**Kick-off: benchtop CNC gantry router for teaching**

A firm that rents workshop equipment to schools and colleges wants a three-axis benchtop CNC gantry router. Each unit goes out for a term, is run all day by beginners in wood and plastics, comes back for a check and goes out again. Learners will drive the axes into their ends. The firm's own staff must be able to renew worn parts with hand tools. We expect to build 120 a year.

**Work**
- Travel of at least 400 mm along the bed, 230 mm across it and 45 mm up and down.
- 50 N of cutting force in any direction, feeds of 15 mm/s in the level plane, and steps of 0.02 mm or finer.
- Cutters with 3.175 mm shanks, at 8,000 rpm or more.
- The axes stay where they are when the power goes off.

**What it must fit**
- The customer's guard hood, 900 mm along the bed, 700 mm across and 550 mm high inside.
- The customer's beds, 360 mm wide and up to 560 mm long. They hang on M6 studs at 30 mm pitch in two rows 346 mm apart, with the working face 110 mm above the bench. Bed and work weigh up to 10 kg.
- A 24 V supply in its own case, with a stop and a reset button and a four-pin, 25 mm plug. The router is rated at 230 W.
- A classroom laptop, by USB.

**Handling and safety**
- No more than 25 kg.
- The stop button takes power from the axes and the spindle, the cutter stands still within 5 s, and only the reset button restores power.
- A lamp shows when the axis drives are live.
- Indoors, 10 to 35 °C, with chips and fine dust.

We have sheet, machining, welding and printing shops, and regular suppliers of castings, mouldings, extrusions, gears, surface treatment and circuit boards.

**Design reasoning**

**A bed that hangs in the way**

The customer's bed settles the layout. It hangs with its face 110 mm above the bench, so the middle of the machine must stay empty. If the bed moved, 560 mm of bed plus 400 mm of travel would sweep 960 mm, and the hood has 900. So the bed stands still and the gantry moves.

The frame is two aluminium angles, 40 x 40 x 5, on two 32 mm square cross tubes and four legs. The angles' ledges carry the M6 holes. The gantry's guide rods lie outside the angles, 436 mm apart and 118 mm above the bench, close to cutting height. A fore-and-aft cut therefore hardly tips the gantry.

Length follows from travel. The gantry's feet and their nuts take 172 mm and the corner blocks 32 mm at each end, so a 700 mm frame leaves 464 mm. A 600 mm frame would leave 364 mm, which is too little.

For guides I weigh profiled ball rails against round rods. Ball rails are stiffer, but they want long, flat, machined seats that a sawn angle doesn't offer. A rod needs one bore at each end. I take hardened 16 mm rods with oil-soaked sintered bushes, held in slit clamps so that staff can change them with a hex key. The price is bending, which I come back to below.

**Two screws, one motor**

A belt drive is the simple choice for the axes. A NEMA 23 stepper gives about 0.3 N m at speed. On a 20-tooth T5 pulley of 15.9 mm radius that is 19 N, and I need 50 N plus friction. A belt also lets the spindle sink when the power goes off.

A Tr12 x 2 screw at 32 % efficiency gives 2π x 0.32 x 0.3 / 0.002 = 300 N. Its lead angle of 3.3 degrees holds it still without power, and one full step is 2/200 = 0.01 mm. The cross axis needs the most: 50 N of cut, plus about 40 N of bush friction at a coefficient of 0.15, because the cutter hangs ahead of the rods and far below them.

The gantry could have one screw in the middle, but the bed hangs there. A cut 137 mm off centre would also twist the gantry by 6.9 N m. So there is a screw on each side. Two motors could lose steps separately and leave the gantry askew; one motor with a belt round both screws turns them together. After the belt and the second screw about 250 N is left, against a need of some 70 N.

The motor sits below the line between the screws, where the belt would touch only two of its pulley's teeth. Two idlers on the belt's back raise that to nine. The motor slides in slots to tighten the belt.

Each screw is fixed at one end in two 608 bearings, with a steel spacer between the inner rings so that the lock nut doesn't squeeze the balls. At the far end no nut holds the screw lengthways. Lost motion is taken out by paired bronze nuts, turned against each other and clamped. On the upright axis one nut is sprung instead: 60 N of spring and 19 N of slide weight outweigh a 50 N plunge.

Nuts wear, and a screw pressed into all its bearings would need a puller before a nut could come off. So the journals at the fixed ends are turned 0.013 to 0.022 mm under 8 mm. A 608's bore is at most 0.008 mm under, which leaves at least 0.005 mm, and the screw slides out by hand. The price is up to 0.022 mm of side play there. At the far end no lock nut keeps a bearing on the screw, so it is pressed on, and the screw comes out together with that bearing and its housing.

**Reaching down between the rails**

The carriage crosses on two rods 120 mm apart. The Z rods are fixed in the carriage and the spindle's two holders slide on them, so the rods don't dip towards the work. The rods end 62 mm above the bed.

A collet on the motor's own 27 mm shaft would end some 160 mm too high, and lowering the motor would run its holders into the ledges. So the motor stays on top and drives a 10 mm shaft in a slim 30 mm tube. Its nose is 187 mm below the motor's face. With the cutter 20 mm out of the ER11 collet, 50 N at the tip puts 87 N on the lower 6900 bearing. The motor's 0.11 N m at the edge of a 3.175 mm cutter is 69 N, enough for the 50 N cut.

**Making 120 a year**

That number pays for no casting or moulding tools. Cheeks, carriage and holders share one 12.7 mm 6061 plate: laser-cut blanks, then milled bores, slits and edge threads. The blocks are milled. Legs, spacers and housings are turned. Cable guides and the driver box are printed in PA12, where one piece can hold bosses, a hanging lug and cable openings. Screws, bearings, motors, couplings, belt and collet are bought.

**Dust, cables and a stop that stays stopped**

The driver box hangs upside down under the rear tube. Its side toward the cutter is shut, a filtered fan blows in from the rear, and the air leaves downward. The spindle takes 150 W, or 6.3 A, and everything else 3.3 A: 9.6 A at 24 V. Two relays are held in through the stop button alone, one for the axis drives and one for the spindle. When released, the second brakes the spindle through a resistor. The lamp is fed after the drives' relay.

Five cables run in a 12 mm sleeve under the right ledge and roll in a loop of 36 mm radius to an arm on the gantry.

**Building it and getting in again**

The frame comes first, then each side with its rod, screw and blocks. The carriage takes the finished spindle in from the front and goes onto the X rods. The cheeks go on sideways over dowels, and the rods are clamped last, so that the slide blocks set the width. The gantry is squared with one pulley loose. To renew a Y bush, staff loosen the clamps and draw the rod out lengthways. To renew a nut, they take the pulley, or the motor and coupling, and then the lock nut off the screw's fixed end. They unbolt the housing at the far end and turn the screw out with it. A pin of the journal's size, pushed in after the screw, keeps the spacer between the fixed bearings in line. For a Y nut the gantry first goes to the rear and is propped up, because the front corner block also carries the rod. For a Z nut the slide is first run down onto its stop, and the bed and the lower holder come off. The box's cover carries nothing, so every plug is open once it is off.

**Against the brief**

- Travel: met, 464 x 266 x 55 mm between hard stops. The home switches take about 1.5 mm of each.
- Hood: met, 780 x 603 x 482 mm over fan, screw ends and motors. The plugs behind the box must fit in the 120 mm left lengthways.
- Mass: about 18 kg estimated against 25; to be weighed.
- Force and feed: enough on paper at 20 mm/s; the motor torque at that speed is to be tested.
- Steps, and holding without power: met, 0.01 mm against 0.02, and screws under 50 % efficient can't be driven back.
- Cutter: met, 3.175 mm collet and 10,000 rpm rated.
- Beds: met for size and load: 10 kg and a 50 N plunge at the middle of one rail stress it under 20 N/mm², and it yields at about 170. The studs and their nuts may stand at most 8 mm above the ledges, because the lower spindle holder passes 8.7 mm over the ledges at full depth. The customer has yet to confirm that height. A bed can't use the rearmost stud holes, because it would hit the motor and the box. The cable loop passes about 1 mm from the bed's right edge and may rub, so its clips must move outward before release; to be tested.
- Supply, USB and lamp: met, 230 W.
- Stop: power cut and reset as asked. The spindle should stand in about 2 s; to be tested.
- Warmth: about 11 K in the box over the air its fan draws in, estimated. How far the closed hood warms that air must be worked out before release; to be tested at 35 °C.
- Hand tools: met. Bushes come out of their clamps, and nuts come off once the screw has slid out of its fixed bearings. The bearings themselves are pressed into their housings, which would take a press or a puller. So the fixed housings are stocked with their bearings in, the screws with their far housings on, and the idlers and the spindle complete, for staff to swap with hex keys and a pin socket for the lock nuts.

The weak spot is stiffness. A 50 N fore-and-aft cut acts 199 mm below the X screw. It puts 108 N on the lower X rod and 58 N the other way on the upper. Over 472 mm they bend 0.09 and 0.05 mm, which moves the tip 0.24 mm if the clamps hold the rod ends stiff, and up to four times that if the ends tilt. The Y rods also sag under the gantry. Accurate work needs light finishing cuts. How much bending the customer accepts at 50 N is still to be asked; less would take thicker X rods.

Beginners get hard stops at both ends of each axis but a switch at only one. A stalled X or Z motor can push about 700 N through one small bearing, twice the 340 N or so (a quarter of its static rating) that it may take lengthways. The stall current must come down or angular-contact bearings go in, and repeated stop hits are to be tested. There are no encoders, so a stalled axis must be homed again. The screws have no covers and need brushing clean between rentals. Whether screws, nuts, bushes and motor brushes last a dusty term isn't shown; their wear must be worked out, and covers or a longer-lived spindle motor fitted if it is too fast. The paired X and Y nuts must be reset as they wear.

design.py (build123d, millimetres) builds the pieces and their assembly, and ends with product, the parts list, where each made piece names the folder of its shop programs. Its other words: bodies: what moves as one, the first standing still; joins: how the copies of a body hold; joints: a tree, each at 0 in the pose drawn; stops: copies that meet at the end of a range; couples: gears, screws, belts and cables; followers: pushed along until they touch; cables: drawn only; order: each copy with the way it comes from, and how far; show: about six seconds of the product at work; yearly: how many are made in a year; spec: the ratings, loads, sizes and flows of such a product; drives: what moves each axis; tools: tool points with their payload; tolerances: datums, sizes and fits that matter, by piece. Part 1 of 4:

FILE: design.py
"""Benchtop moving-gantry CNC router. +x runs along the bed to the belt end (machine Y), +y across it to the left (machine X)."""
import math
from dataclasses import dataclass, replace

from build123d import *


# ---------------------------------------------------------------- shop sizes
PLATE = 12.7  # 1/2 in tooling plate: cheeks, carriage and holders
SLIT = 2
LEAD_IN, RING_EDGE = 0.4, 0.3  # chamfers
SLIP = 0.04  # taken off a spigot that slides into its bore
PITCH = {2: 0.4, 3: 0.5, 4: 0.7, 5: 0.8, 6: 1.0, 8: 1.25}
CLEARANCE = {2: 2.4, 3: 3.4, 4: 4.5, 5: 5.5, 6: 6.6, 8: 9}
COUNTERBORE = {4: 8, 5: 8.5, 6: 11}
COUNTERSINK = {3: 6.8, 4: 9.1}  # ISO 10642
HEAD_DEPTH = 5  # counterbore of an M4 socket head
DOWEL_D, DOWEL_L, DOWEL_SLIP = 3, 16, 3.05  # fast in one piece, and a slip fit in the piece that lifts off

# ---------------------------------------------------------------- bought units
NEMA_SIDE, NEMA_HOLES, NEMA_PILOT, NEMA_FLANGE = 56.4, 47.14, 38.1, 5  # NEMA 23 face
STEPPER_L, STEPPER_SHAFT, STEPPER_LEAD_AT = 52, 21, 12
SHAFT_D, SHAFT_FLAT = 6.35, 0.5  # motor shafts and the tails that they drive
BEARING_608, BEARING_6900 = (8, 22, 7, 12.5), (10, 22, 6, 13.8)  # bore, outside, width, inner ring
JOURNAL_D, BEARING_D, BEARING_W = BEARING_608[:3]
SEAT_D, JOURNAL_FIT, FAR_FIT = BEARING_D - 0.01, -0.018, 0.005  # K7 seats in aluminium; f6 journals at a screw's fixed end, which slides out by hand, and k5 at its far end
IDLER_PRESS, IDLER_BAND = 0.02, (-0.008, 0.013)  # N7, pressed with retaining compound: an idler turns with its outer ring and has one shoulder
SHOULDER_D = 18  # touches a 608's outer ring only
INNER_SPACER = (8.1, 12)  # bore and outside; it touches the inner rings only
BUSH_D, BUSH_L = 22, 16  # sintered bush 16 x 22 x 16
LINER_D, LINER_L = 15, 10  # sintered bush 12 x 15 x 10
SCREW_D, LEAD = 12, 2  # Tr12 x 2
COUPLING_D, COUPLING_L, COUPLING_SET = 19, 22, 5
COUPLING_RELIEF_D, COUPLING_RELIEF_L = 7, 6  # the shafts' ends stand clear of the part that flexes
BELT_PITCH, BELT_W, BELT_BACK, BELT_LAND, BELT_TOOTH = 5, 6, 0.58, 0.42, 1.2  # T5
PULLEY_TEETH, PULLEY_FLANGE_D, PULLEY_HUB_D, PULLEY_HUB, PULLEY_FACE = 20, 35, 18, 6, 8
PULLEY_R, PULLEY_L = PULLEY_TEETH * BELT_PITCH / (2 * math.pi), PULLEY_HUB + PULLEY_FACE + 2
SWITCH_L, SWITCH_H, SWITCH_T, SWITCH_FOOT, SWITCH_HOLES = 19.8, 10.2, 6.4, 2.9, 9.5  # sealed long-stroke subminiature microswitch
SWITCH_PLUNGER, SWITCH_TAGS, SWITCH_TAG_L = -2.5, (-8, 0.8, 8), 6.4
SWITCH_FREE, SWITCH_PRESS, SWITCH_STROKE = 11.7, 2.7, 3.4  # it trips after 1.2 +/- 0.3, which is 1.5 before the hard stop has pressed it 2.7
DC_D, DC_L, DC_RING_D, DC_RING, DC_PILOT, DC_HOLES, DC_SHAFT, DC_LEAD_AT = 56, 104, 59, (6, 76), 26, 20, 27, 88
RIVET_NUT_HOLE, RIVET_NUT_HEAD = 7, 0.6  # M5, reduced head
LOCK_NUT_D, LOCK_NUT_H, LOCK_PITCH = 16, 5.3, 0.75  # self-locking bearing nut M8
CLIP_T, CLIP_GROOVE, CLIP_SLOT = 1, 15.2, 1.1  # circlip DIN 471 16 x 1 and its groove
CLIP_LUG, CLIP_B, CLIP_HOLE, CLIP_WIDE, CLIP_GAP = 3.7, 2.2, 1.7, 3.4, 3.3

# ---------------------------------------------------------------- frame
FRAME_L = 700
RAIL_SIDE, RAIL_WALL, RAIL_ROUND, RAIL_Y = 40, 5, 4, 197  # RAIL_Y: the web's outer face
# The user's bed, up to 360 wide, hangs between the rails on M6 studs in the ledges' holes. With its face 110 above the floor, the Z rods
# clear it by 62
TABLE_HOLES, TABLE_PITCH, LEG_Y = 21, 30, 173
TUBE_SIDE, TUBE_WALL, TUBE_ROUND, TUBE_Z = 32, 2, 4, 140
TUBE_HALF, TUBE_X = RAIL_Y - RAIL_WALL, (FRAME_L - TUBE_SIDE) / 2
LEDGE_Z, TUBE_BOTTOM = TUBE_Z + TUBE_SIDE / 2, TUBE_Z - TUBE_SIDE / 2
PLUG_SIDE, PLUG_L, PLUG_SUNK = TUBE_SIDE - 2 * TUBE_WALL - 0.3, 30, 0.5  # sunk, so that the corner block is drawn onto the tube's end
LEG_D, FOOT_D, FOOT_H, LEG_STUD = 15, 40, 20, 12
LEG_L = TUBE_BOTTOM - FOOT_H
ROD_D, Y_ROD_Y, Y_ROD_Z, Y_SCREW_UP = 16, 218, 118, 38
Y_SCREW_Z = Y_ROD_Z + Y_SCREW_UP
BLOCK_HALF, BLOCK_BELOW, BLOCK_CLAMP, BLOCK_BOLT = 18, 25, -17, 19  # corner and slide blocks, from the rod's axis
CORNER_L, CORNER_TOP, CORNER_BEVEL, CORNER_LIP = TUBE_SIDE, 58, 10, (2, LEDGE_Z - Y_ROD_Z)
CORNER_REACH = Y_ROD_Y - TUBE_HALF
LAMP_X, LAMP_Z, LAMP_D, LAMP_L = 231, 186.5, 12, 9
LAMP_LEAD_D, LAMP_LEAD_Y, LAMP_GROMMET = 2.5, 184, (5, 3, 8)  # its lead drops through the ledge and runs under it and the rear tube
LEAD_CLIP, LEAD_CLIP_X, LEAD_CLIPS_Y, LEDGE_LEAD_CLIP_X = (10, 8, 4.5), TUBE_X + 4, (60, 140), 285
Y_MOTOR_Z, Y_MOTOR_SLOT = 88, 4  # the slots tighten the belt
MOTOR_PLATE_T, MOTOR_PLATE_HALF, MOTOR_PLATE_TOP, MOTOR_PLATE_WING, MOTOR_PLATE_BOLT = 6, 48, 149, 86, 32
NUT_BAR_L, NUT_BAR_W, NUT_BAR_T = 56, 8, 5  # they hold the motor's screws, so that one key sets the belt
IDLER_D, IDLER_Y, IDLER_Z, IDLER_W, POST_D, POST_BORE, POST_WASHER = 30, 35, 112, 9, 12, 6.2, 1.6
PULLEY_X = FRAME_L / 2 + 7
BELT_X = PULLEY_X + PULLEY_HUB + 1 + PULLEY_FACE / 2
POST_L = BELT_X - BEARING_W / 2 - FRAME_L / 2 - MOTOR_PLATE_T

# ---------------------------------------------------------------- gantry: u ahead (-) of the X rods, h above the X screw
GANTRY_X, X_SCREW_Z, X_SCREW_U, X_ROD_H = 285, 309, -10, 60
CHEEK_Y = Y_ROD_Y + BLOCK_HALF  # inner face
X_ROD_L = 498
REAR_U, TOP_H, NOTCH_U, NOTCH_H, NOTCH_R, BEVEL = 20, 84, 10, 35, 5, 4
CHEEK_TOP_U, CHEEK_KNEE, CHEEK_FRONT, CHEEK_ARCH_H, CHEEK_JAW_H, CHEEK_ROUND = -28, (-128, -70), -150, -184, -86, 10
WINDOW_AT, WINDOW_D = (-65, -94), 70
SLIDE_L, SLIDE_TOP, SLIDE_BEVEL, SLIDE_PAIR, SLIDE_NUT_CLAMP = 35, 63, 7, 10, 55
SLIDE_U = (CHEEK_FRONT + SLIDE_L / 2, REAR_U - SLIDE_L / 2)
Y_ROD_H = Y_ROD_Z - X_SCREW_Z
JAW_SCREW_H = X_ROD_H + 17.5  # the rod clamps' screws
NUT_D, NUT_L, NUT_FLANGE_D, NUT_FLANGE, NUT_FIT = 18, 18, 25, 2, 0.01  # g6, close enough for a slit to grip it
NUT_AF, NUT_FLAT = 16, 4  # spanner flats, to turn the second nut of a pair up to its flank
NUT_PLATE_SIDE, NUT_PLATE_T, NUT_PLATE_HOLES, NUT_PLATE_EYE, NUT_PLATE_BEVEL = 40, 4, 30, 19, 1
NUT_NIP = 0.15  # the plate stands off by this, so that it bears on the nut's flange alone
FLANGE_SIDE, FLANGE_T, BOSS_D, BOSS_L, BARREL_D, SPACER_L, SPACER_BORE = 60, 5, 32, 17, 42, 37, 24
SPACER_PAIR, COUPLING_AT, KEY_HOLE = 16.5, 6.5, 6  # bearing pair, coupling and its key holes
OUTER_SEAT = 6  # the bearing plate's outer bearing stands 1 proud

# ---------------------------------------------------------------- carriage and Z slide
CARRIAGE_Y, Z_ROD_D, Z_ROD_U, Z_ROD_V, Z_SCREW_U, SPINDLE_U = -102, 12, -56.5, 40, -48.5, -111
Z_ROD_L, Z_ROD_TOP = 273, 136
SIDE_V = Z_ROD_V + PLATE
FRONT_U, SIDE_THROAT_U, ARM_H, LOW_ARM_H, FRONT_SCREW_U, DECK_SCREW_U, DECK_DOWEL = -78, -30, 15, -64, -71, -29, 12
DECK_H = (TOP_H - PLATE, LOW_ARM_H)  # undersides
DECK_REAR_U, DECK_NOTCH_U, DECK_NOTCH_V = -12, -25, 14  # the notch takes the home switch
SLEEVE_D, SLEEVE_FLANGE_D, SLEEVE_FLANGE, SLEEVE_SLIT = 16, 18, 1.5, 1
HOLDER_H = (61, -73)  # top faces
LUG_U, NOSE_U, NOSE_V, NOSE_BEVEL, NOSE_SCREW_U, INSIDE_R = -41, -141, 28, 2, -133, 4
LOWER_RECESS, UPPER_BACK, UPPER_TAIL = (-60, 23), (-27, 30), (-18, 5)
STRIKER_U, STRIKER_UP, STRIKER_HEAD = DECK_NOTCH_U + SWITCH_T / 2, 0.5, 2  # a bolt with a lock nut sets the Z switch's travel
Z_NUT_L, Z_NUT_AF, Z_NUT_FLOAT = 6, 22, 0.3  # the lower Z nut floats, keyed by its flats, and a spring holds it to the other flank
Z_SPRING, CUP_T, CUP_EYE, CUP_ROUND = (15, 20, 2.3), 6, 14, 3.5  # the spring's bore, outside and fitted height; its cup
PIN_D, PIN_STUD, PIN_L, PIN_AT, X_CLIP_Y = 8, 8, 46, (-35, 25), 183  # the lower and the left stop, which keep the spindle off the rail
BAR_W, BAR_T, BAR_L, BAR_HOLES, BAR_AT = 22, 8, 46, 12, (-8, -33)  # the right stop
BUSH_V = Z_ROD_V + (PLATE + BUSH_L) / 2  # outer end of the sides' bushes

# ---------------------------------------------------------------- spindle, downward from the motor's face
NECK_L, NECK_BORE, NECK_SPIGOT, NECK_SEAT = 45, 22, 2, 12
QUILL_D, QUILL_L, QUILL_BORE, QUILL_SEAT, QUILL_PRESS = 30, 102, 18, 20.2, 0.05  # the h7 tube hangs in the neck by its fit, the middle of U7
QUILL_END = PLATE + NECK_L - NECK_SEAT + QUILL_L
WAVE_H, WAVE_T, FLOAT, SPACER_TUBE_D, SPACER_TUBE_BORE = 1.2, 0.4, 0.02, 13.5, BEARING_6900[0] + 0.2
SPINDLE_SPAN = QUILL_L - QUILL_SEAT + WAVE_H - BEARING_6900[2]  # between the bearings
SPINDLE_THREAD, SPINDLE_TOP = (87.5, 97), 119.7  # above the shaft's shoulder
CHUCK_D, CHUCK_L, CHUCK_RELIEF, CHUCK_END, CHUCK_AF, CHUCK_FLAT = 20, 24, 1.5, 32.6, 17, 8
COLLAR_D, COLLAR_AT = 22, 18
ER_THREAD, ER_PITCH, ER_MOUTH, ER_TAPER, ER_BORE, ER_DEEP = 14, 0.75, 11, 8, 7.5, 17  # ER11 collet socket
COLLET_NUT_D, COLLET_NUT_L, COLLET_NUT_HEX, COLLET_NUT_AF, COLLET_NUT_TAP = 19, 12, 8, 17, 8  # standard ER11-A nut, a little slimmer than the collar
COLLET_NUT_AT = CHUCK_L + 3  # it can go on by 2.4, where the collet's range of 0.5 needs 2.2
COLLET_D, COLLET_NOSE_D, COLLET_NECK_D, COLLET_NECK, COLLET_SEAT = 11.5, 8.5, 9.5, 2, 9.4  # ER11, from the nut's top face
LIP_D, LIP_OFF, LIP_W = 11.6, 0.45, 0.6  # the nut's eccentric lip draws the collet out of its taper, and lets it tilt free
SPINDLE_COUPLING = 39

# ---------------------------------------------------------------- electrics
BOX_AT, BOX_SIZE, BOX_WALL, BOX_ROUND, BOX_POST = (348, -108), (104, 108, 40), 3, 4, 4.5
BOX_LUG, BOX_BOLT, BOX_BOLT_Z = (6, 80, 28), 30, TUBE_Z + 4  # it hangs by a lug on the rear tube's back
COVER_T, PILOT_D, BOARD_BOSS_D, BOARD_UP = 2, 2.3, 7, 10  # PILOT_D: for 2.9 tapping screws
BOARD_SIZE, BOARD_T, BOARD_CLIP, BOARD_NOTCH = (94, 98), 1.6, 6, (33, 12)  # the notch clears the socket
BOARD_POSTS = [(-40, 43), (-40, -43), (40, -43), (27, 16), (27, 43)]
SOCKET_AT, USB_Y, USB_AXIS, USB_WINDOW = (29, 21.5), 1, 6.1, (15, 12)  # USB_AXIS: above the board; a mini-B plug's body is 10.6 x 8.5
FAN_AT, FAN_PAD, FAN_FILTER_T, FAN_LEAD_D, FAN_LEAD_Y = (-24, 22), 4, 2, 1, -42
FAN_SIDE, FAN_T, FAN_HOLES, FAN_BORE, FAN_HUB, FAN_STRUT, FAN_BLADES = 30, 10, 24, 27.6, 16, 1.8, 7
GROMMETS_AT, GROMMET_SIZES, GROMMET_FLANGE = ((-33, 29), (-10, 31.5)), ((16, 12, 21), (12, 8, 16)), 2  # harness; Y motor and lamp. Hole, bore, outside
HEADERS = {"spindle": (-11, -7), "Y motor": (-9, -35), "X motor": (12.5, -35), "Z motor": (34, -35), "Z switch": (-31, -44), "X switch": (-22, -44),
           "Y switch": (3, -44), "lamp": (12, -44), "fan": (22, -44), "supply": (17, 22), "stop": (18, 35)}  # on the board
PIN_SPANS = {"supply": 5, "stop": 4, "fan": 5}  # between the two wires at a plug
VENTS, VENT_PITCH, VENT_SIZE, VENTS_X = 11, 7, (34, 3), -26  # the air leaves downward, at the end far from the fan
CABLE_ROW = {"spindle": (4.5, -7.2), "Z motor": (4.5, -2.6), "X motor": (4.5, 2), "Z switch": (2.5, 5.6), "X switch": (2.5, 8.2)}  # diameter, place in the row
CABLE_BUNDLE = {"spindle": (2.6, 270), "Z motor": (2.6, 150), "X motor": (2.6, 30), "Z switch": (4, 90), "X switch": (4, 330), "Y switch": (4, 210)}  # radius, angle
CABLE_UP, CABLE_SQUEEZE, SLEEVING_D = 2.3, 0.4, 12
CLAMP_SIZE, CLAMP_HOLES, CLAMP_FLARE, CLAMP_BAYS = (35, 8, 7), 29, 1.5, ((4.5, -9.6, 4.3), (2.5, 4.3, 9.6))  # a bay for each size of cable, from and to
CABLE_ARM_W, CABLE_ARM_L, CABLE_ARM_T, CABLE_ARM_EAR, CABLE_ARM_HOLES, CABLE_ARM_UP, CABLE_ARM_CLAMP = 56, 39, 6, 11, 48, 6, 29
CHEEK_CLAMPS_AT, DECK_ARM_H = ((-37, -141), (-24, 34)), 75
P_CLIP_W, P_CLIP_T, P_CLIP_LINER, P_CLIP_SCREW, P_CLIP_END, P_CLIP_LEGS = 12, 0.8, 1.5, 13.5, 19.5, 1.8  # rubber-lined P-clip for 12, M5
P_CLIP_UP = SLEEVING_D / 2 + P_CLIP_LINER + P_CLIP_T
HARNESS_Y, LEDGE_CLIPS_X, LOOP_R = -187, (255, 135, -15), 36  # outside the bed's studs; the clips lie between two of them
LOOP_ARM_AT, LOOP_ARM_W, LOOP_ARM_REACH, LOOP_ARM_FOOT, LOOP_ARM_HOLES = (-90, -179), 36, 35, 17, 26  # it passes between the Y rod and the screw
LOOP_Z = LEDGE_Z - P_CLIP_UP - 2 * LOOP_R

Y_RANGE = (CORNER_L - FRAME_L / 2 - (GANTRY_X + CHEEK_FRONT - NUT_FLANGE), FRAME_L / 2 - CORNER_L - GANTRY_X - REAR_U)
X_RANGE = (SIDE_V + BAR_L - CHEEK_Y - CARRIAGE_Y, X_CLIP_Y - BUSH_V - CARRIAGE_Y)
Z_RANGE = (LOW_ARM_H + 2 * PLATE + PIN_L - HOLDER_H[0], TOP_H - BOSS_L - NUT_PLATE_T - NUT_NIP - HOLDER_H[0])

UP, DOWN, X_POS, X_NEG, Y_POS, Y_NEG = (0, 0, 1), (0, 0, -1), (1, 0, 0), (-1, 0, 0), (0, 1, 0), (0, -1, 0)
ON, UNDER = (Align.CENTER, Align.CENTER, Align.MIN), (Align.CENTER, Align.CENTER, Align.MAX)
BOTH = (1, -1)


def facing(at, out, x=None):
    return Location(Plane(origin=at, z_dir=out, x_dir=x))


def square(side, z, about=(0, 0)):
    return [(about[0] + a * side / 2, about[1] + b * side / 2, z) for a in BOTH for b in BOTH]


@dataclass(frozen=True)
class Holes:
    """Like holes that enter one face at the points `at`; `out` points out of that face. The other sizes are depths."""
    at: list
    out: tuple
    size: float  # of the screw, dowel or bore
    plain: float = 0  # drilled at the size itself
    clear: float = 0
    head: float = 0  # counterbore
    sunk: bool = False
    tap: float = 0
    fit: float = 0  # reamed or bored H7
    through: bool = False

    @property
    def pilot(self):
        """Diameter and depth of the hole that the tap or the reamer follows."""
        if self.tap:
            return round(self.size - PITCH[self.size] + 0.01, 1), self.tap + (0 if self.through else 3 * PITCH[self.size])
        return round(self.size - 0.2, 2), self.fit + (0 if self.through else 1)

    def mirrored(self):
        return replace(self, at=[(x, y, -z) for x, y, z in self.at], out=(*self.out[:2], -self.out[2]))

    def seats(self, above=0):
        """Where the screws' heads bear."""
        return [facing(Vector(p) + Vector(self.out) * (above - self.head), self.out) for p in self.at]


def drill(*sets):
    """Cuts sets of holes in the part being built."""
    for h in sets:
        steps = [(h.size, max(h.plain, h.tap, h.fit))]
        if h.clear:
            steps.append((CLEARANCE[h.size], h.clear))
        if h.head:
            steps.append((COUNTERBORE[h.size], h.head))
        if h.tap or h.fit and h.size <= DOWEL_SLIP:
            steps.append(h.pilot)
        with Locations(*[facing(p, h.out) for p in h.at]):
            for d, depth in steps:
                if depth:
                    Cylinder(d / 2, depth, align=UNDER, mode=Mode.SUBTRACT)
            if h.sunk or h.fit and h.size > DOWEL_SLIP:
                mouth = COUNTERSINK[h.size] / 2 if h.sunk else h.size / 2 + LEAD_IN
                Cone(h.size / 2 - 0.1, mouth, mouth - h.size / 2 + 0.1, align=UNDER, mode=Mode.SUBTRACT)


def profile(points, rounds=()):
    """A sketch through points; rounds: (corner, radius)."""
    with BuildSketch() as sketch:
        Polygon(*points, align=None)
        for corner, radius in rounds:
            fillet(sketch.vertices().sort_by_distance((*corner, 0))[0], radius)
    return sketch.sketch


def turned(points):
    """Revolves a half section of (radius, z) points about z, in the part being built."""
    revolve(Plane.XZ * profile(points), Axis.Z)


def bevelled_square(side, bevel):
    with BuildSketch() as sketch:
        Rectangle(side, side)
        chamfer(sketch.vertices(), bevel)
    return sketch.sketch


def slit(*cuts, depth, z=0):
    """Saw cuts between pairs of points."""
    for a, b in cuts:
        with Locations(((a[0] + b[0]) / 2, (a[1] + b[1]) / 2, z)):
            Box(abs(b[0] - a[0]) or SLIT, abs(b[1] - a[1]) or SLIT, depth, align=ON, mode=Mode.SUBTRACT)


def shaft_flat(z0, z1):
    with Locations((SHAFT_D / 2 - SHAFT_FLAT, 0, min(z0, z1))):
        Box(1, SHAFT_D, abs(z1 - z0), align=(Align.MIN, Align.CENTER, Align.MIN), mode=Mode.SUBTRACT)


# ================================================================ frame
# A rail's origin is under the ledge at the web's outer face; the ledge reaches toward +y.
TABLE_ROW = [(i - (TABLE_HOLES - 1) / 2) * TABLE_PITCH for i in range(TABLE_HOLES)]
LEDGE_HOLES = Holes([(x, RAIL_Y - LEG_Y, 0) for x in (-TUBE_X, *TABLE_ROW, TUBE_X)], DOWN, 6, clear=RAIL_WALL, through=True)
LEDGE_CLIP_HOLES = Holes([(x, RAIL_Y + HARNESS_Y + P_CLIP_SCREW, 0) for x in LEDGE_CLIPS_X], DOWN, 5, tap=RAIL_WALL, through=True)
LEDGE_LEAD_HOLE = Holes([(-LAMP_X, RAIL_Y - LAMP_LEAD_Y, 0)], DOWN, LAMP_GROMMET[0], plain=RAIL_WALL, through=True)
RAIL_SECTION = [(0, 0), (RAIL_SIDE, 0), (RAIL_SIDE, RAIL_WALL), (RAIL_WALL, RAIL_WALL), (RAIL_WALL, RAIL_SIDE), (0, RAIL_SIDE)]


def make_rail(more_holes):
    with BuildPart() as rail:
        extrude(Plane.YZ * profile(RAIL_SECTION, [(RAIL_SECTION[3], RAIL_ROUND)]), FRAME_L / 2, both=True)
        fillet(rail.edges().filter_by(Axis.Y).group_by(Axis.Z)[-1], RAIL_ROUND)
        fillet(rail.edges().filter_by(Axis.Z).group_by(Axis.Y)[-1], RAIL_ROUND)
        drill(LEDGE_HOLES, more_holes)
    return rail.part


def make_left_rail():
    return make_rail(LEDGE_LEAD_HOLE)


def make_right_rail():
    return make_rail(LEDGE_CLIP_HOLES)


TUBE_HOLES = [Holes([(0, s * LEG_Y, way * TUBE_SIDE / 2) for s in BOTH], (0, 0, way), 6, clear=TUBE_WALL, through=True) for way in BOTH]
TUBE_NUT_HOLES = Holes([*[(TUBE_SIDE / 2, s * MOTOR_PLATE_BOLT, 0) for s in BOTH], *[(TUBE_SIDE / 2, BOX_AT[1] + s * BOX_BOLT, BOX_BOLT_Z - TUBE_Z) for s in BOTH]],
                       X_POS, RIVET_NUT_HOLE, plain=TUBE_WALL, through=True)  # rivet nuts for the motor plate and the box


def make_tube(holes):
    with BuildPart() as tube:
        with BuildSketch(Plane.XZ):
            RectangleRounded(TUBE_SIDE, TUBE_SIDE, TUBE_ROUND)
            RectangleRounded(TUBE_SIDE - 2 * TUBE_WALL, TUBE_SIDE - 2 * TUBE_WALL, TUBE_ROUND - TUBE_WALL, mode=Mode.SUBTRACT)
        extrude(amount=TUBE_HALF, both=True)
        drill(*holes)
    return tube.part


def make_front_tube():
    return make_tube(TUBE_HOLES)


def make_rear_tube():
    return make_tube([*TUBE_HOLES, TUBE_NUT_HOLES])


PLUG_BOLT = Holes([(0, Y_ROD_Z + BLOCK_BOLT - TUBE_Z, 0)], UP, 6, tap=10.5)
PLUG_CROSS = Holes([(0, PLUG_SIDE / 2, LEG_Y - TUBE_HALF + PLUG_SUNK)], Y_POS, 6, clear=PLUG_SIDE, through=True)


def plug_outline():
    with BuildSketch() as sketch:
        RectangleRounded(PLUG_SIDE, PLUG_SIDE, TUBE_ROUND - 1)
    return sketch.sketch


def make_tube_plug():
    with BuildPart() as plug:
        extrude(plug_outline(), -PLUG_L)
        drill(PLUG_BOLT, PLUG_CROSS)
    return plug.part


def stud_outline(d, length, size, stud):
    """A round bar from z = 0 up, with a threaded stud and its relief below."""
    root, relief = size / 2 - 0.75 * PITCH[size], 2 * PITCH[size]
    return [(0, -stud), (root, -stud), (size / 2, size / 2 - root - stud), (size / 2, -relief), (root, -relief), (root, 0),
            (d / 2 - LEAD_IN, 0), (d / 2, LEAD_IN), (d / 2, length - LEAD_IN), (d / 2 - LEAD_IN, length), (0, length)]


LEG_TAP = Holes([(0, 0, LEG_L)], UP, 6, tap=16)
FOOT_TAP = Holes([(0, 0, FOOT_H)], UP, 8, tap=FOOT_H, through=True)
FOOT_OUTLINE = [(0, 0), (FOOT_D / 2 - 0.5, 0), (FOOT_D / 2, 0.5), (FOOT_D / 2, FOOT_H - 0.5), (FOOT_D / 2 - 0.5, FOOT_H), (0, FOOT_H)]


def make_leg():
    with BuildPart() as leg:
        turned(stud_outline(LEG_D, LEG_L, FOOT_TAP.size, LEG_STUD))
        drill(LEG_TAP)
    return leg.part


def make_foot():
    with BuildPart() as foot:
        turned(FOOT_OUTLINE)
        drill(FOOT_TAP)
    return foot.part


X_ROD_GROOVE = (X_CLIP_Y + CLIP_T - CLIP_SLOT, X_CLIP_Y + CLIP_T)


def make_rod(d, length, groove=None):
    with BuildPart() as rod:
        Cylinder(d / 2, length)
        chamfer(rod.edges().filter_by(GeomType.CIRCLE), LEAD_IN)
        if groove:
            with BuildSketch(Plane.XY.offset(groove[0])):
                Circle(d)
                Circle(CLIP_GROOVE / 2, mode=Mode.SUBTRACT)
            extrude(amount=CLIP_SLOT, mode=Mode.SUBTRACT)
    return rod.part


def make_y_rod():
    return make_rod(ROD_D, FRAME_L)


def make_x_rod():
    return make_rod(ROD_D, X_ROD_L, X_ROD_GROOVE)


def make_z_rod():
    return make_rod(Z_ROD_D, Z_ROD_L)


# Corner and slide blocks: x outward, y up, z along the rod, on whose axis the origin lies.
CORNER_OUTLINE = [(BLOCK_HALF, -BLOCK_BELOW), (BLOCK_HALF, CORNER_TOP - CORNER_BEVEL), (BLOCK_HALF - CORNER_BEVEL, CORNER_TOP),
                  (CORNER_BEVEL - BLOCK_HALF, CORNER_TOP), (-BLOCK_HALF, CORNER_TOP - CORNER_BEVEL), (-BLOCK_HALF, CORNER_LIP[1]),
                  (-CORNER_REACH, CORNER_LIP[1]), (-CORNER_REACH, CORNER_LIP[0]), (-BLOCK_HALF, CORNER_LIP[0]), (-BLOCK_HALF, -BLOCK_BELOW)]
CORNER_ROD = Holes([(0, 0, CORNER_L / 2)], UP, ROD_D, fit=CORNER_L, through=True)
CORNER_WAY = Holes([(0, Y_SCREW_UP, CORNER_L / 2)], UP, SHOULDER_D, plain=CORNER_L, through=True)
CORNER_SEAT = Holes(CORNER_WAY.at, UP, SEAT_D, fit=BEARING_W)
CORNER_BOLT = Holes([(BLOCK_HALF, BLOCK_BOLT, 0)], X_POS, 6, clear=BLOCK_HALF + CORNER_REACH, head=8, through=True)
CORNER_CLAMP = Holes([(BLOCK_HALF, BLOCK_CLAMP, 0)], X_POS, 4, head=HEAD_DEPTH, clear=BLOCK_HALF, tap=2 * BLOCK_HALF, through=True)
Y_STRIKER_L, Y_STRIKER_AT = 12, (-BLOCK_HALF, -12, DOWEL_D - SLIDE_L / 2)  # a pin in the rear right slide block presses the switch on the corner block
Y_SWITCH_AT = (-BLOCK_HALF, Y_STRIKER_AT[1] + SWITCH_PLUNGER, (CORNER_L + DOWEL_D) / 2 + SWITCH_PRESS - SWITCH_FREE)
CORNER_SWITCH = Holes([(Y_SWITCH_AT[0], Y_SWITCH_AT[1] + s * SWITCH_HOLES / 2, Y_SWITCH_AT[2]) for s in BOTH], X_NEG, 2, tap=4.5)


def make_corner_block():
    with BuildPart() as block:
        extrude(profile(CORNER_OUTLINE), CORNER_L / 2, both=True)
        drill(CORNER_ROD, CORNER_WAY, CORNER_SEAT, CORNER_SEAT.mirrored(), CORNER_BOLT, CORNER_CLAMP, CORNER_SWITCH)
        slit(((0, 0), (0, -BLOCK_BELOW)), depth=CORNER_L, z=-CORNER_L / 2)
    return block.part


# The motor plate: x across the machine, y up from the motor's axis, z to the rear.
MOTOR_PLATE_BOLTS = Holes([(s * MOTOR_PLATE_BOLT, TUBE_Z - Y_MOTOR_Z, 0) for s in BOTH], DOWN, 5, clear=MOTOR_PLATE_T, head=RIVET_NUT_HEAD, through=True)
MOTOR_PLATE_IDLERS = Holes([(s * IDLER_Y, IDLER_Z - Y_MOTOR_Z, 0) for s in BOTH], DOWN, 6, tap=MOTOR_PLATE_T, through=True)
NUT_BAR_HOLES = Holes([(0, s * NEMA_HOLES / 2, NUT_BAR_T) for s in BOTH], UP, 4, tap=NUT_BAR_T, through=True)


def motor_plate_outline():
    top, wing, foot = MOTOR_PLATE_TOP - Y_MOTOR_Z, MOTOR_PLATE_WING - Y_MOTOR_Z, FLANGE_SIDE / 2 + 2
    half = [(foot, -foot - 1), (foot, wing), (MOTOR_PLATE_HALF, wing), (MOTOR_PLATE_HALF, top)]
    points = half + [(-x, y) for x, y in half[::-1]]
    with BuildSketch() as sketch:
        add(profile(points, [(p, 3) for p in points]))
        SlotCenterToCenter(Y_MOTOR_SLOT, NEMA_PILOT + 0.4, rotation=90, mode=Mode.SUBTRACT)
        with GridLocations(NEMA_HOLES, NEMA_HOLES, 2, 2):
            SlotCenterToCenter(Y_MOTOR_SLOT, 5, rotation=90, mode=Mode.SUBTRACT)
    return sketch.sketch


def make_motor_plate():
    with BuildPart() as plate:
        extrude(motor_plate_outline(), MOTOR_PLATE_T)
        drill(MOTOR_PLATE_BOLTS, MOTOR_PLATE_IDLERS)
    return plate.part


def make_nut_bar():
    with BuildPart() as bar:
        Box(NUT_BAR_W, NUT_BAR_L, NUT_BAR_T, align=ON)
        drill(NUT_BAR_HOLES)
    return bar.part


def ring_outline(inside, outside, length, edge=RING_EDGE):
    a, b = inside / 2, outside / 2
    return [(a + edge, 0), (b - edge, 0), (b, edge), (b, length - edge), (b - edge, length), (a + edge, length), (a, length - edge), (a, edge)]


def make_ring(inside, outside, length, edge=RING_EDGE):
    with BuildPart() as ring:
        turned(ring_outline(inside, outside, length, edge))
    return ring.part


# Between the inner rings of a screw's fixed pair. Each is faced 0.02 under its housing's web, so that the lock nut bears on it and not on the balls.
LONG_SPACER_L, SHORT_SPACER_L = CORNER_L - 2 * BEARING_W, SPACER_PAIR - 2 * BEARING_W


def make_long_bearing_spacer():
    return make_ring(*INNER_SPACER, LONG_SPACER_L)


def make_short_bearing_spacer():
    return make_ring(*INNER_SPACER, SHORT_SPACER_L)


IDLER_SEAT = Holes([(0, 0, IDLER_W)], UP, BEARING_D - IDLER_PRESS, fit=IDLER_W - 1)


def make_idler():
    with BuildPart() as idler:
        turned(ring_outline(SHOULDER_D, IDLER_D, IDLER_W))
        drill(IDLER_SEAT)
    return idler.part


# The post's spigot is g6 and ends inside the bearing, so that the washer clamps the inner ring.
POST_R, POST_END = (JOURNAL_D - 0.01) / 2, POST_L + BEARING_W - 0.5
POST_OUTLINE = [(POST_R - RING_EDGE, POST_END), (POST_R, POST_END - RING_EDGE), (POST_R, POST_L), (POST_D / 2, POST_L), (POST_D / 2, RING_EDGE), (POST_D / 2 - RING_EDGE, 0)]


def make_idler_post():
    with BuildPart() as post:
        turned([(POST_BORE / 2, POST_END), *POST_OUTLINE, (POST_BORE / 2, 0)])
    return post.part


# ================================================================ gantry
SLIDE_OUTLINE = [(BLOCK_HALF, -BLOCK_BELOW), (BLOCK_HALF, SLIDE_TOP), (SLIDE_BEVEL - BLOCK_HALF, SLIDE_TOP), (-BLOCK_HALF, SLIDE_TOP - SLIDE_BEVEL),
                 (-BLOCK_HALF, SLIDE_BEVEL - BLOCK_BELOW), (SLIDE_BEVEL - BLOCK_HALF, -BLOCK_BELOW)]
SLIDE_CLAMPS_AT = [(0, SLIDE_NUT_CLAMP), (0, BLOCK_CLAMP)]  # along the rod, above it
SLIDE_SCREWS_AT = [(s * SLIDE_PAIR, BLOCK_BOLT) for s in BOTH]
SLIDE_DOWELS_AT = [(s * SLIDE_PAIR, y) for s, (_, y) in zip(BOTH, SLIDE_CLAMPS_AT)]  # two locate a block, whichever side it is on
CHEEK_DOWELS_AT = [(0, BLOCK_BOLT)] + [(s * SLIDE_PAIR, y) for _, y in SLIDE_CLAMPS_AT for s in BOTH]
SLIDE_BORES = [Holes([(0, y, SLIDE_L / 2)], UP, d, fit=SLIDE_L, through=True) for y, d in ((0, BUSH_D), (Y_SCREW_UP, NUT_D))]
SLIDE_DOWELS = Holes([(BLOCK_HALF, y, z) for z, y in SLIDE_DOWELS_AT], X_POS, DOWEL_D, fit=DOWEL_L / 2)
SLIDE_FACE = [Holes([(BLOCK_HALF, y, z) for z, y in SLIDE_CLAMPS_AT], X_POS, 4, clear=BLOCK_HALF, tap=29),
              Holes([(BLOCK_HALF, y, z) for z, y in SLIDE_SCREWS_AT], X_POS, 4, tap=10), SLIDE_DOWELS]
SLIDE_STRIKER = Holes([Y_STRIKER_AT], X_NEG, DOWEL_D, fit=7)


def make_slide_block():
    with BuildPart() as block:
        extrude(profile(SLIDE_OUTLINE), SLIDE_L / 2, both=True)
        drill(*SLIDE_BORES, *SLIDE_FACE, SLIDE_STRIKER)
        slit(((0, 0), (0, -BLOCK_BELOW)), ((0, Y_SCREW_UP), (0, SLIDE_TOP)), depth=SLIDE_L, z=-SLIDE_L / 2)
    return block.part


# Cheeks and carriage sides: x is u, y is h, the inner face lies on z = 0; drawn for the right and mirrored for the left.
def on_blocks(places):
    return [(u + du, Y_ROD_H + dh, PLATE) for u in SLIDE_U for du, dh in places]


CHEEK_CLAMPS = Holes(on_blocks(SLIDE_CLAMPS_AT), UP, 4, clear=PLATE, head=HEAD_DEPTH, through=True)
CHEEK_SCREWS = replace(CHEEK_CLAMPS, at=on_blocks(SLIDE_SCREWS_AT))
CHEEK_DOWELS = Holes(on_blocks(CHEEK_DOWELS_AT), UP, DOWEL_SLIP, fit=PLATE, through=True)
CHEEK_TIES = Holes(square(NEMA_HOLES, PLATE, (X_SCREW_U, 0)), UP, 4, tap=PLATE, through=True)
CHEEK_BORES = [Holes([(0, s * X_ROD_H, PLATE) for s in BOTH], UP, ROD_D, fit=PLATE, through=True), Holes([(X_SCREW_U, 0, PLATE)], UP, BOSS_D, fit=PLATE, through=True)]
JAW_SCREWS = Holes([(REAR_U, s * JAW_SCREW_H, PLATE / 2) for s in BOTH], X_POS, 4, head=8, clear=REAR_U, tap=29.5)
CHEEK_SLITS = [((0, X_ROD_H), (0, TOP_H)), ((0, -X_ROD_H), (0, CHEEK_JAW_H - INSIDE_R - 1))]
LOOP_ARM_UP = (CABLE_ARM_T + LOOP_ARM_FOOT) / 2  # its screws
CHEEK_CABLE_HOLES = Holes([(LOOP_ARM_AT[0] + s * LOOP_ARM_HOLES / 2, LOOP_ARM_AT[1] + LOOP_ARM_UP, 0) for s in BOTH]
                          + [(CHEEK_CLAMPS_AT[0][0] + s * CLAMP_HOLES / 2, CHEEK_CLAMPS_AT[0][1], 0) for s in BOTH]
                          + [(CHEEK_CLAMPS_AT[1][0], CHEEK_CLAMPS_AT[1][1] + s * CLAMP_HOLES / 2, 0) for s in BOTH], DOWN, 3, tap=7)


def notched_edge(middle):
    """The rear edge between the two rod clamps, upward; middle: its corners beside the screw."""
    upper = [*middle, (NOTCH_U, NOTCH_H - NOTCH_R), (NOTCH_U, NOTCH_H + NOTCH_R), (REAR_U - BEVEL, NOTCH_H + NOTCH_R), (REAR_U, NOTCH_H + NOTCH_R + BEVEL)]
    return [(u, -h) for u, h in upper[::-1]] + upper


def cheek_outline():
    foot, shoulder, knee_u, neck_u = Y_ROD_H - BLOCK_BELOW, Y_ROD_H + SLIDE_TOP, CHEEK_KNEE[0], -SLIT / 2
    arch = [(CHEEK_FRONT + SLIDE_L, CHEEK_ARCH_H), (REAR_U - SLIDE_L, CHEEK_ARCH_H)]
    points = [(REAR_U, TOP_H), (CHEEK_TOP_U, TOP_H), CHEEK_KNEE, (knee_u, shoulder), (CHEEK_FRONT, shoulder), (CHEEK_FRONT, foot), (arch[0][0], foot), *arch,
              (arch[1][0], foot), (REAR_U, foot), (REAR_U, shoulder), (neck_u, shoulder), (neck_u, CHEEK_JAW_H), (REAR_U, CHEEK_JAW_H),
              *notched_edge([(REAR_U, NOTCH_H - NOTCH_R - BEVEL), (REAR_U - BEVEL, NOTCH_H - NOTCH_R)])]
    rounds = [(p, CHEEK_ROUND) for p in (*arch, (knee_u, shoulder), (neck_u, shoulder))] + [((neck_u, CHEEK_JAW_H), INSIDE_R)]
    with BuildSketch() as sketch:
        add(profile(points, rounds))
        with Locations(*[(NOTCH_U, s * NOTCH_H) for s in BOTH]):
            Circle(NOTCH_R, mode=Mode.SUBTRACT)
        with Locations(WINDOW_AT):
            Circle(WINDOW_D / 2, mode=Mode.SUBTRACT)
    return sketch.sketch


def make_cheek(*more_holes):
    with BuildPart() as cheek:
        extrude(cheek_outline(), PLATE, dir=UP)
        drill(*CHEEK_BORES, CHEEK_CLAMPS, CHEEK_SCREWS, CHEEK_DOWELS, CHEEK_TIES, JAW_SCREWS, *more_holes)
        slit(*CHEEK_SLITS, depth=PLATE)
    return cheek.part


def make_right_cheek():
    return make_cheek(CHEEK_CABLE_HOLES)


def make_left_cheek():
    return mirror(make_cheek(), Plane.XY)


# Pieces that the X and Z drives share: the mounting face lies on z = 0, the boss below it.
BOSS_OUTLINE = [(0, -BOSS_L), (BOSS_D / 2 - SLIP / 2 - LEAD_IN, -BOSS_L), (BOSS_D / 2 - SLIP / 2, LEAD_IN - BOSS_L), (BOSS_D / 2 - SLIP / 2, 0)]
BOSS_SEAT = Holes([(0, 0, -BOSS_L)], DOWN, SEAT_D, fit=BEARING_W)
BARREL_OUTLINE = [(BARREL_D / 2, FLANGE_T), (BARREL_D / 2, SPACER_L - 0.3), (BARREL_D / 2 - 0.3, SPACER_L)]
SPACER_FLOOR = SPACER_PAIR - BOSS_L - BEARING_W
SPACER_INSIDE = [(NEMA_PILOT / 2 + 0.03, SPACER_L), (NEMA_PILOT / 2 + 0.03, SPACER_L - 2), (SPACER_BORE / 2, SPACER_L - 2), (SPACER_BORE / 2, SPACER_FLOOR + BEARING_W + 1),
                 (SEAT_D / 2, SPACER_FLOOR + BEARING_W), (SEAT_D / 2, SPACER_FLOOR), (SHOULDER_D / 2, SPACER_FLOOR)]
FLANGE_HOLES = Holes(square(NEMA_HOLES, FLANGE_T), UP, 4, clear=FLANGE_T, through=True)
SUNK_FLANGE_HOLES = replace(FLANGE_HOLES, sunk=True)
OUTER_BEARING_SEAT = Holes([(0, 0, FLANGE_T)], UP, SEAT_D, fit=OUTER_SEAT)
COUPLING_SETS = (COUPLING_SET, COUPLING_L - COUPLING_SET)
SPACER_KEY_HOLES = Holes([(BARREL_D / 2, 0, COUPLING_AT + z) for z in COUPLING_SETS], X_POS, KEY_HOLE, plain=11, through=True)


def make_motor_spacer():
    with BuildPart() as spacer:
        extrude(bevelled_square(FLANGE_SIDE, BEVEL), FLANGE_T)
        turned([*BOSS_OUTLINE, (BARREL_D / 2, 0), *BARREL_OUTLINE[1:], *SPACER_INSIDE, (0, SPACER_FLOOR)])
        revolve(Plane.XZ * profile([(0, SPACER_L), *SPACER_INSIDE, (SHOULDER_D / 2, -BOSS_L), (0, -BOSS_L)]), Axis.Z, mode=Mode.SUBTRACT)
        drill(BOSS_SEAT, FLANGE_HOLES, SPACER_KEY_HOLES)
    return spacer.part


def make_bearing_plate():
    with BuildPart() as plate:
        extrude(bevelled_square(FLANGE_SIDE, BEVEL), FLANGE_T)
        turned([*BOSS_OUTLINE, (0, 0)])
        Hole(SHOULDER_D / 2)
        drill(BOSS_SEAT, OUTER_BEARING_SEAT, SUNK_FLANGE_HOLES)
    return plate.part


def nut_outline(d, length):
    return [(SCREW_D / 2, -length), (d / 2 - LEAD_IN, -length), (d / 2, LEAD_IN - length), (d / 2, 0), (NUT_FLANGE_D / 2, 0), (NUT_FLANGE_D / 2, NUT_FLANGE), (SCREW_D / 2, NUT_FLANGE)]


def flats(across, z, length):
    """Two flats, square to x, on the round part being built."""
    with Locations(*[(s * across, 0, z) for s in BOTH]):
        Box(across, 2 * across, length, align=ON, mode=Mode.SUBTRACT)


LEAD_NUT_OUTLINE, Z_NUT_OUTLINE = nut_outline(NUT_D - NUT_FIT, NUT_L), nut_outline(NUT_D - SLIP, Z_NUT_L)


def make_lead_nut():
    with BuildPart() as nut:
        turned(LEAD_NUT_OUTLINE)
        flats(NUT_AF, -NUT_L, NUT_FLAT)
    return nut.part


def make_z_nut():
    with BuildPart() as nut:
        turned(Z_NUT_OUTLINE)
        flats(Z_NUT_AF, 0, NUT_FLANGE)
    return nut.part


NUT_PLATE_SCREWS = Holes(square(NUT_PLATE_HOLES, NUT_PLATE_T), UP, 3, clear=NUT_PLATE_T, sunk=True, through=True)
NUT_PLATE_RECESS = (NUT_FLANGE_D + 0.4, NUT_FLANGE - NUT_NIP)


def make_nut_plate():
    with BuildPart() as plate:
        extrude(bevelled_square(NUT_PLATE_SIDE, NUT_PLATE_BEVEL), NUT_PLATE_T)
        Hole(NUT_PLATE_EYE / 2)
        Cylinder(NUT_PLATE_RECESS[0] / 2, NUT_PLATE_RECESS[1], align=ON, mode=Mode.SUBTRACT)
        drill(NUT_PLATE_SCREWS)
    return plate.part


CUP_SCREWS = replace(NUT_PLATE_SCREWS, at=square(NUT_PLATE_HOLES, CUP_T), clear=CUP_T)
CUP_DEEP = Z_NUT_FLOAT + NUT_FLANGE + Z_SPRING[2]


def cup_pocket():
    with BuildSketch() as sketch:
        RectangleRounded(Z_NUT_AF + 0.1, NUT_PLATE_RECESS[0], CUP_ROUND)
    return sketch.sketch


def make_spring_cup():
    with BuildPart() as cup:
        extrude(bevelled_square(NUT_PLATE_SIDE, NUT_PLATE_BEVEL), CUP_T)
        Hole(CUP_EYE / 2)
        extrude(cup_pocket(), CUP_DEEP, mode=Mode.SUBTRACT)
        drill(CUP_SCREWS)
    return cup.part


# ================================================================ carriage
DECK_SCREWS_U, DECK_DOWELS_U = (FRONT_SCREW_U, DECK_SCREW_U), [DECK_SCREW_U + s * DECK_DOWEL for s in BOTH]
SIDE_SCREWS = Holes([(u, h + PLATE / 2, PLATE) for h in DECK_H for u in DECK_SCREWS_U], UP, 4, clear=PLATE, head=HEAD_DEPTH, through=True)
SIDE_DOWELS = Holes([(u, h + PLATE / 2, PLATE) for h in DECK_H for u in DECK_DOWELS_U], UP, DOWEL_SLIP, fit=PLATE, through=True)
SIDE_BORES = [replace(CHEEK_BORES[0], size=BUSH_D), replace(CHEEK_BORES[1], size=NUT_D)]
SIDE_NUT_HOLES = Holes(square(NUT_PLATE_HOLES, PLATE, (X_SCREW_U, 0)), UP, 3, tap=7.5)
SIDE_BAR_HOLES = Holes([(BAR_AT[0] + s * BAR_HOLES / 2, BAR_AT[1], PLATE) for s in BOTH], UP, 4, clear=PLATE, through=True)
SIDE_SLITS = [((0, s * X_ROD_H), (0, s * TOP_H)) for s in BOTH]
SIDE_ARMS_H = (TOP_H - ARM_H, LOW_ARM_H)  # undersides


def side_outline():
    throat = [(SIDE_THROAT_U, TOP_H - ARM_H), (SIDE_THROAT_U, LOW_ARM_H + ARM_H)]
    points = [(REAR_U, TOP_H), (FRONT_U, TOP_H), (FRONT_U, throat[0][1]), *throat, (FRONT_U, throat[1][1]), (FRONT_U, LOW_ARM_H),
              (SIDE_THROAT_U, LOW_ARM_H), (SIDE_THROAT_U, -TOP_H), (REAR_U, -TOP_H), *notched_edge([])]
    with BuildSketch() as sketch:
        add(profile(points, [(p, 7) for p in (*throat, (SIDE_THROAT_U, LOW_ARM_H))]))
        with Locations(*[(NOTCH_U, s * NOTCH_H) for s in BOTH]):
            Circle(NOTCH_R, mode=Mode.SUBTRACT)
    return sketch.sketch


def make_side(*more_holes):
    with BuildPart() as side:
        extrude(side_outline(), PLATE, dir=UP)
        drill(*SIDE_BORES, SIDE_SCREWS, SIDE_DOWELS, SIDE_NUT_HOLES, JAW_SCREWS, *more_holes)
        slit(*SIDE_SLITS, depth=PLATE)
        with Locations(facing((Z_ROD_U, 0, 0), Y_POS)):  # half of each rod sleeve's seat
            Cylinder(SLEEVE_D / 2, 2 * TOP_H, mode=Mode.SUBTRACT)
    return side.part


def make_right_side():
    return make_side(SIDE_BAR_HOLES)


def make_left_side():
    return mirror(make_side(), Plane.XY)

# Decks and holders: x is u, y across the carriage, the underside lies on z = 0.
def symmetric(half):
    return half + [(u, -v) for u, v in half[::-1]]


DECK_BORE = Holes([(Z_SCREW_U, 0, PLATE)], UP, BOSS_D, fit=PLATE, through=True)
DECK_TIES = Holes(square(NEMA_HOLES, PLATE, (Z_SCREW_U, 0)), UP, 4, tap=PLATE, through=True)
DECK_EDGE_HOLES = [h for s in BOTH for h in (
    Holes([(FRONT_SCREW_U, s * (Z_ROD_V - SLIT / 2), PLATE / 2)], (0, s, 0), 4, tap=8.5),
    Holes([(DECK_SCREW_U, s * Z_ROD_V, PLATE / 2)], (0, s, 0), 4, tap=9.5),
    Holes([(u, s * Z_ROD_V, PLATE / 2) for u in DECK_DOWELS_U], (0, s, 0), DOWEL_D, fit=DOWEL_L / 2))]
Z_SWITCH_AT = (DECK_NOTCH_U, SWITCH_PLUNGER, HOLDER_H[0] + STRIKER_UP + STRIKER_HEAD + Z_RANGE[1] - SWITCH_PRESS + SWITCH_FREE - DECK_H[0])
DECK_SWITCH = Holes([(DECK_NOTCH_U, Z_SWITCH_AT[1] + s * SWITCH_HOLES / 2, Z_SWITCH_AT[2]) for s in BOTH], X_POS, 2, tap=4.5)
DECK_ARM_HOLES = Holes([(DECK_REAR_U, s * CABLE_ARM_HOLES / 2, DECK_ARM_H + CABLE_ARM_UP - DECK_H[0]) for s in BOTH], X_POS, 3, tap=7)


def deck_outline():
    notch = DECK_NOTCH_V + abs(SWITCH_PLUNGER)
    half = [(DECK_NOTCH_U, notch), (DECK_REAR_U, notch), (DECK_REAR_U, Z_ROD_V), (Z_ROD_U, Z_ROD_V), (Z_ROD_U, Z_ROD_V - SLIT / 2), (FRONT_U, Z_ROD_V - SLIT / 2)]
    with BuildSketch() as sketch:
        add(profile(symmetric(half), [((DECK_NOTCH_U, s * notch), INSIDE_R) for s in BOTH]))
        with Locations(*[(Z_ROD_U, s * Z_ROD_V) for s in BOTH]):
            Circle(SLEEVE_D / 2, mode=Mode.SUBTRACT)
    return sketch.sketch


def make_deck():
    with BuildPart() as deck:
        extrude(deck_outline(), PLATE, dir=UP)
        drill(DECK_BORE, DECK_TIES, *DECK_EDGE_HOLES, DECK_SWITCH, DECK_ARM_HOLES)
    return deck.part


SLEEVE_OUTLINE = [(Z_ROD_D / 2, -ARM_H), (SLEEVE_D / 2 - LEAD_IN, -ARM_H), (SLEEVE_D / 2, LEAD_IN - ARM_H), (SLEEVE_D / 2, 0), (SLEEVE_FLANGE_D / 2, 0),
                  (SLEEVE_FLANGE_D / 2, SLEEVE_FLANGE), (Z_ROD_D / 2 + LEAD_IN, SLEEVE_FLANGE), (Z_ROD_D / 2, SLEEVE_FLANGE - LEAD_IN)]


def make_rod_sleeve():
    with BuildPart() as sleeve:
        turned(SLEEVE_OUTLINE)
        Box(SLEEVE_FLANGE_D, SLEEVE_SLIT, 3 * ARM_H, align=(Align.MIN, Align.CENTER, Align.CENTER), mode=Mode.SUBTRACT)
    return sleeve.part


PIN_TOMMY = Holes([(PIN_D / 2, 0, PIN_L - PIN_D)], X_POS, 3, plain=PIN_D, through=True)  # for a bar to tighten it


def make_z_stop_pin():
    with BuildPart() as pin:
        turned(stud_outline(PIN_D, PIN_L, 4, PIN_STUD))
        drill(PIN_TOMMY)
    return pin.part


# The switch bar: its root lies on y = 0, its end is the right-hand stop, and the home switch lies on top.
BAR_ROOT = Holes([(s * BAR_HOLES / 2, 0, 0) for s in BOTH], Y_POS, 4, tap=9)
X_SWITCH_AT = (0, SWITCH_FREE - SWITCH_PRESS - BAR_L, BAR_T / 2)
BAR_SWITCH = Holes([(s * SWITCH_HOLES / 2, *X_SWITCH_AT[1:]) for s in BOTH], UP, 2, tap=4.5)
BAR_OUTLINE = [(BAR_W / 2, 0), (-BAR_W / 2, 0), (-BAR_W / 2, -BAR_L), (BAR_W / 2, -BAR_L)]


def make_switch_bar():
    with BuildPart() as bar:
        extrude(profile(BAR_OUTLINE), BAR_T / 2, both=True)
        drill(BAR_ROOT, BAR_SWITCH)
    return bar.part


# ================================================================ Z slide and spindle
HOLDER_LINERS = Holes([(Z_ROD_U, s * Z_ROD_V, PLATE) for s in BOTH], UP, LINER_D, fit=PLATE, through=True)
HOLDER_CLAMPS = [Holes([(FRONT_SCREW_U, s * SIDE_V, PLATE / 2)], (0, s, 0), 4, head=HEAD_DEPTH, clear=PLATE, tap=22.5) for s in BOTH]
HOLDER_SLITS = [((Z_ROD_U, s * Z_ROD_V), (FRONT_U, s * Z_ROD_V)) for s in BOTH]
LOWER_BORE = Holes([(SPINDLE_U, 0, PLATE)], UP, QUILL_D, fit=PLATE, through=True)
NOSE_CLAMP = Holes([(NOSE_SCREW_U, -NOSE_V, PLATE / 2)], Y_NEG, 4, head=HEAD_DEPTH, clear=NOSE_V + 10, through=True)
NOSE_THREAD = Holes([(NOSE_SCREW_U, NOSE_V, PLATE / 2)], Y_POS, 4, tap=NOSE_V - 10, through=True)
NOSE_SLIT = ((SPINDLE_U, 0), (NOSE_U, 0))
UPPER_BORES = [replace(LOWER_BORE, size=DC_PILOT), replace(DECK_BORE, size=NUT_D)]
UPPER_NECK_HOLES = Holes(square(NEMA_HOLES, PLATE, (SPINDLE_U, 0)), UP, 4, tap=PLATE, through=True)
UPPER_NUT_HOLES = Holes(square(NUT_PLATE_HOLES, PLATE, (Z_SCREW_U, 0)), UP, 3, tap=PLATE, through=True)
UPPER_STRIKER = Holes([(STRIKER_U, 0, PLATE)], UP, 3, tap=PLATE, through=True)
UPPER_PIN_HOLE = Holes([(*PIN_AT, PLATE)], UP, 4, tap=PLATE, through=True)
DC_HOLES_AT = [(DC_HOLES, 0), (0, DC_HOLES), (-DC_HOLES, 0), (0, -DC_HOLES)]
UPPER_MOTOR_HOLES = Holes([(SPINDLE_U + x, y, 0) for x, y in DC_HOLES_AT], DOWN, 4, head=HEAD_DEPTH, clear=PLATE, through=True)


def holder_outline(back, hollows):
    front = [(LUG_U, SIDE_V), (FRONT_U, SIDE_V), (FRONT_U, NOSE_V), (NOSE_U + NOSE_BEVEL, NOSE_V), (NOSE_U, NOSE_V - NOSE_BEVEL)]
    return profile(symmetric(back + front), [((u, s * v), INSIDE_R) for u, v in (*hollows, front[2]) for s in BOTH])


def lower_holder_outline():
    return holder_outline([LOWER_RECESS, (LUG_U, LOWER_RECESS[1])], [LOWER_RECESS])


def upper_holder_outline():
    hollows = [(UPPER_BACK[0], UPPER_TAIL[1]), (LUG_U, UPPER_BACK[1])]
    return holder_outline([UPPER_TAIL, hollows[0], UPPER_BACK, hollows[1]], hollows)


def make_lower_holder():
    with BuildPart() as holder:
        extrude(lower_holder_outline(), PLATE, dir=UP)
        drill(HOLDER_LINERS, LOWER_BORE, *HOLDER_CLAMPS, NOSE_CLAMP, NOSE_THREAD)
        slit(*HOLDER_SLITS, NOSE_SLIT, depth=PLATE)
    return holder.part


def make_upper_holder():
    with BuildPart() as holder:
        extrude(upper_holder_outline(), PLATE, dir=UP)
        drill(HOLDER_LINERS, *UPPER_BORES, *HOLDER_CLAMPS, UPPER_NECK_HOLES, UPPER_NUT_HOLES, UPPER_STRIKER, UPPER_PIN_HOLE, UPPER_MOTOR_HOLES)
        slit(*HOLDER_SLITS, depth=PLATE)
    return holder.part


# The neck hangs under the upper holder; it is drawn flange down, like the motor spacer.
NECK_SIDE = 2 * NOSE_V
NECK_SPIGOT_OUTLINE = [(DC_PILOT / 2 - SLIP / 2 - LEAD_IN, -NECK_SPIGOT), (DC_PILOT / 2 - SLIP / 2, LEAD_IN - NECK_SPIGOT), (DC_PILOT / 2 - SLIP / 2, 0)]
NECK_BARREL = [(BARREL_D / 2, FLANGE_T), (BARREL_D / 2, NECK_L - LEAD_IN), (BARREL_D / 2 - LEAD_IN, NECK_L)]
NECK_QUILL_SEAT = Holes([(0, 0, NECK_L)], UP, QUILL_D - QUILL_PRESS, fit=NECK_SEAT)
NECK_KEY_HOLES = replace(SPACER_KEY_HOLES, at=[(BARREL_D / 2, 0, SPINDLE_COUPLING - PLATE - z) for z in COUPLING_SETS])


def make_spindle_neck():
    with BuildPart() as neck:
        extrude(bevelled_square(NECK_SIDE, NOSE_BEVEL), FLANGE_T)
        turned([(0, -NECK_SPIGOT), *NECK_SPIGOT_OUTLINE, (BARREL_D / 2, 0), *NECK_BARREL[1:], (0, NECK_L)])
        Hole(NECK_BORE / 2)
        drill(NECK_QUILL_SEAT, FLANGE_HOLES, NECK_KEY_HOLES)
    return neck.part


QUILL_SEATS = [Holes([(0, 0, 0)], DOWN, SEAT_D, fit=BEARING_6900[2]), Holes([(0, 0, QUILL_L)], UP, BEARING_6900[1] + FLOAT, fit=QUILL_SEAT)]


def make_spindle_tube():
    with BuildPart() as tube:
        turned(ring_outline(QUILL_BORE, QUILL_D, QUILL_L, LEAD_IN))
        drill(*QUILL_SEATS)
    return tube.part


def make_spindle_spacer():
    return make_ring(SPACER_TUBE_BORE, SPACER_TUBE_D, SPINDLE_SPAN)


# The shaft's shoulder lies on z = 0, its collet socket below.
SPINDLE_R, ER_ROOT = BEARING_6900[0] / 2, ER_THREAD / 2 - 0.6
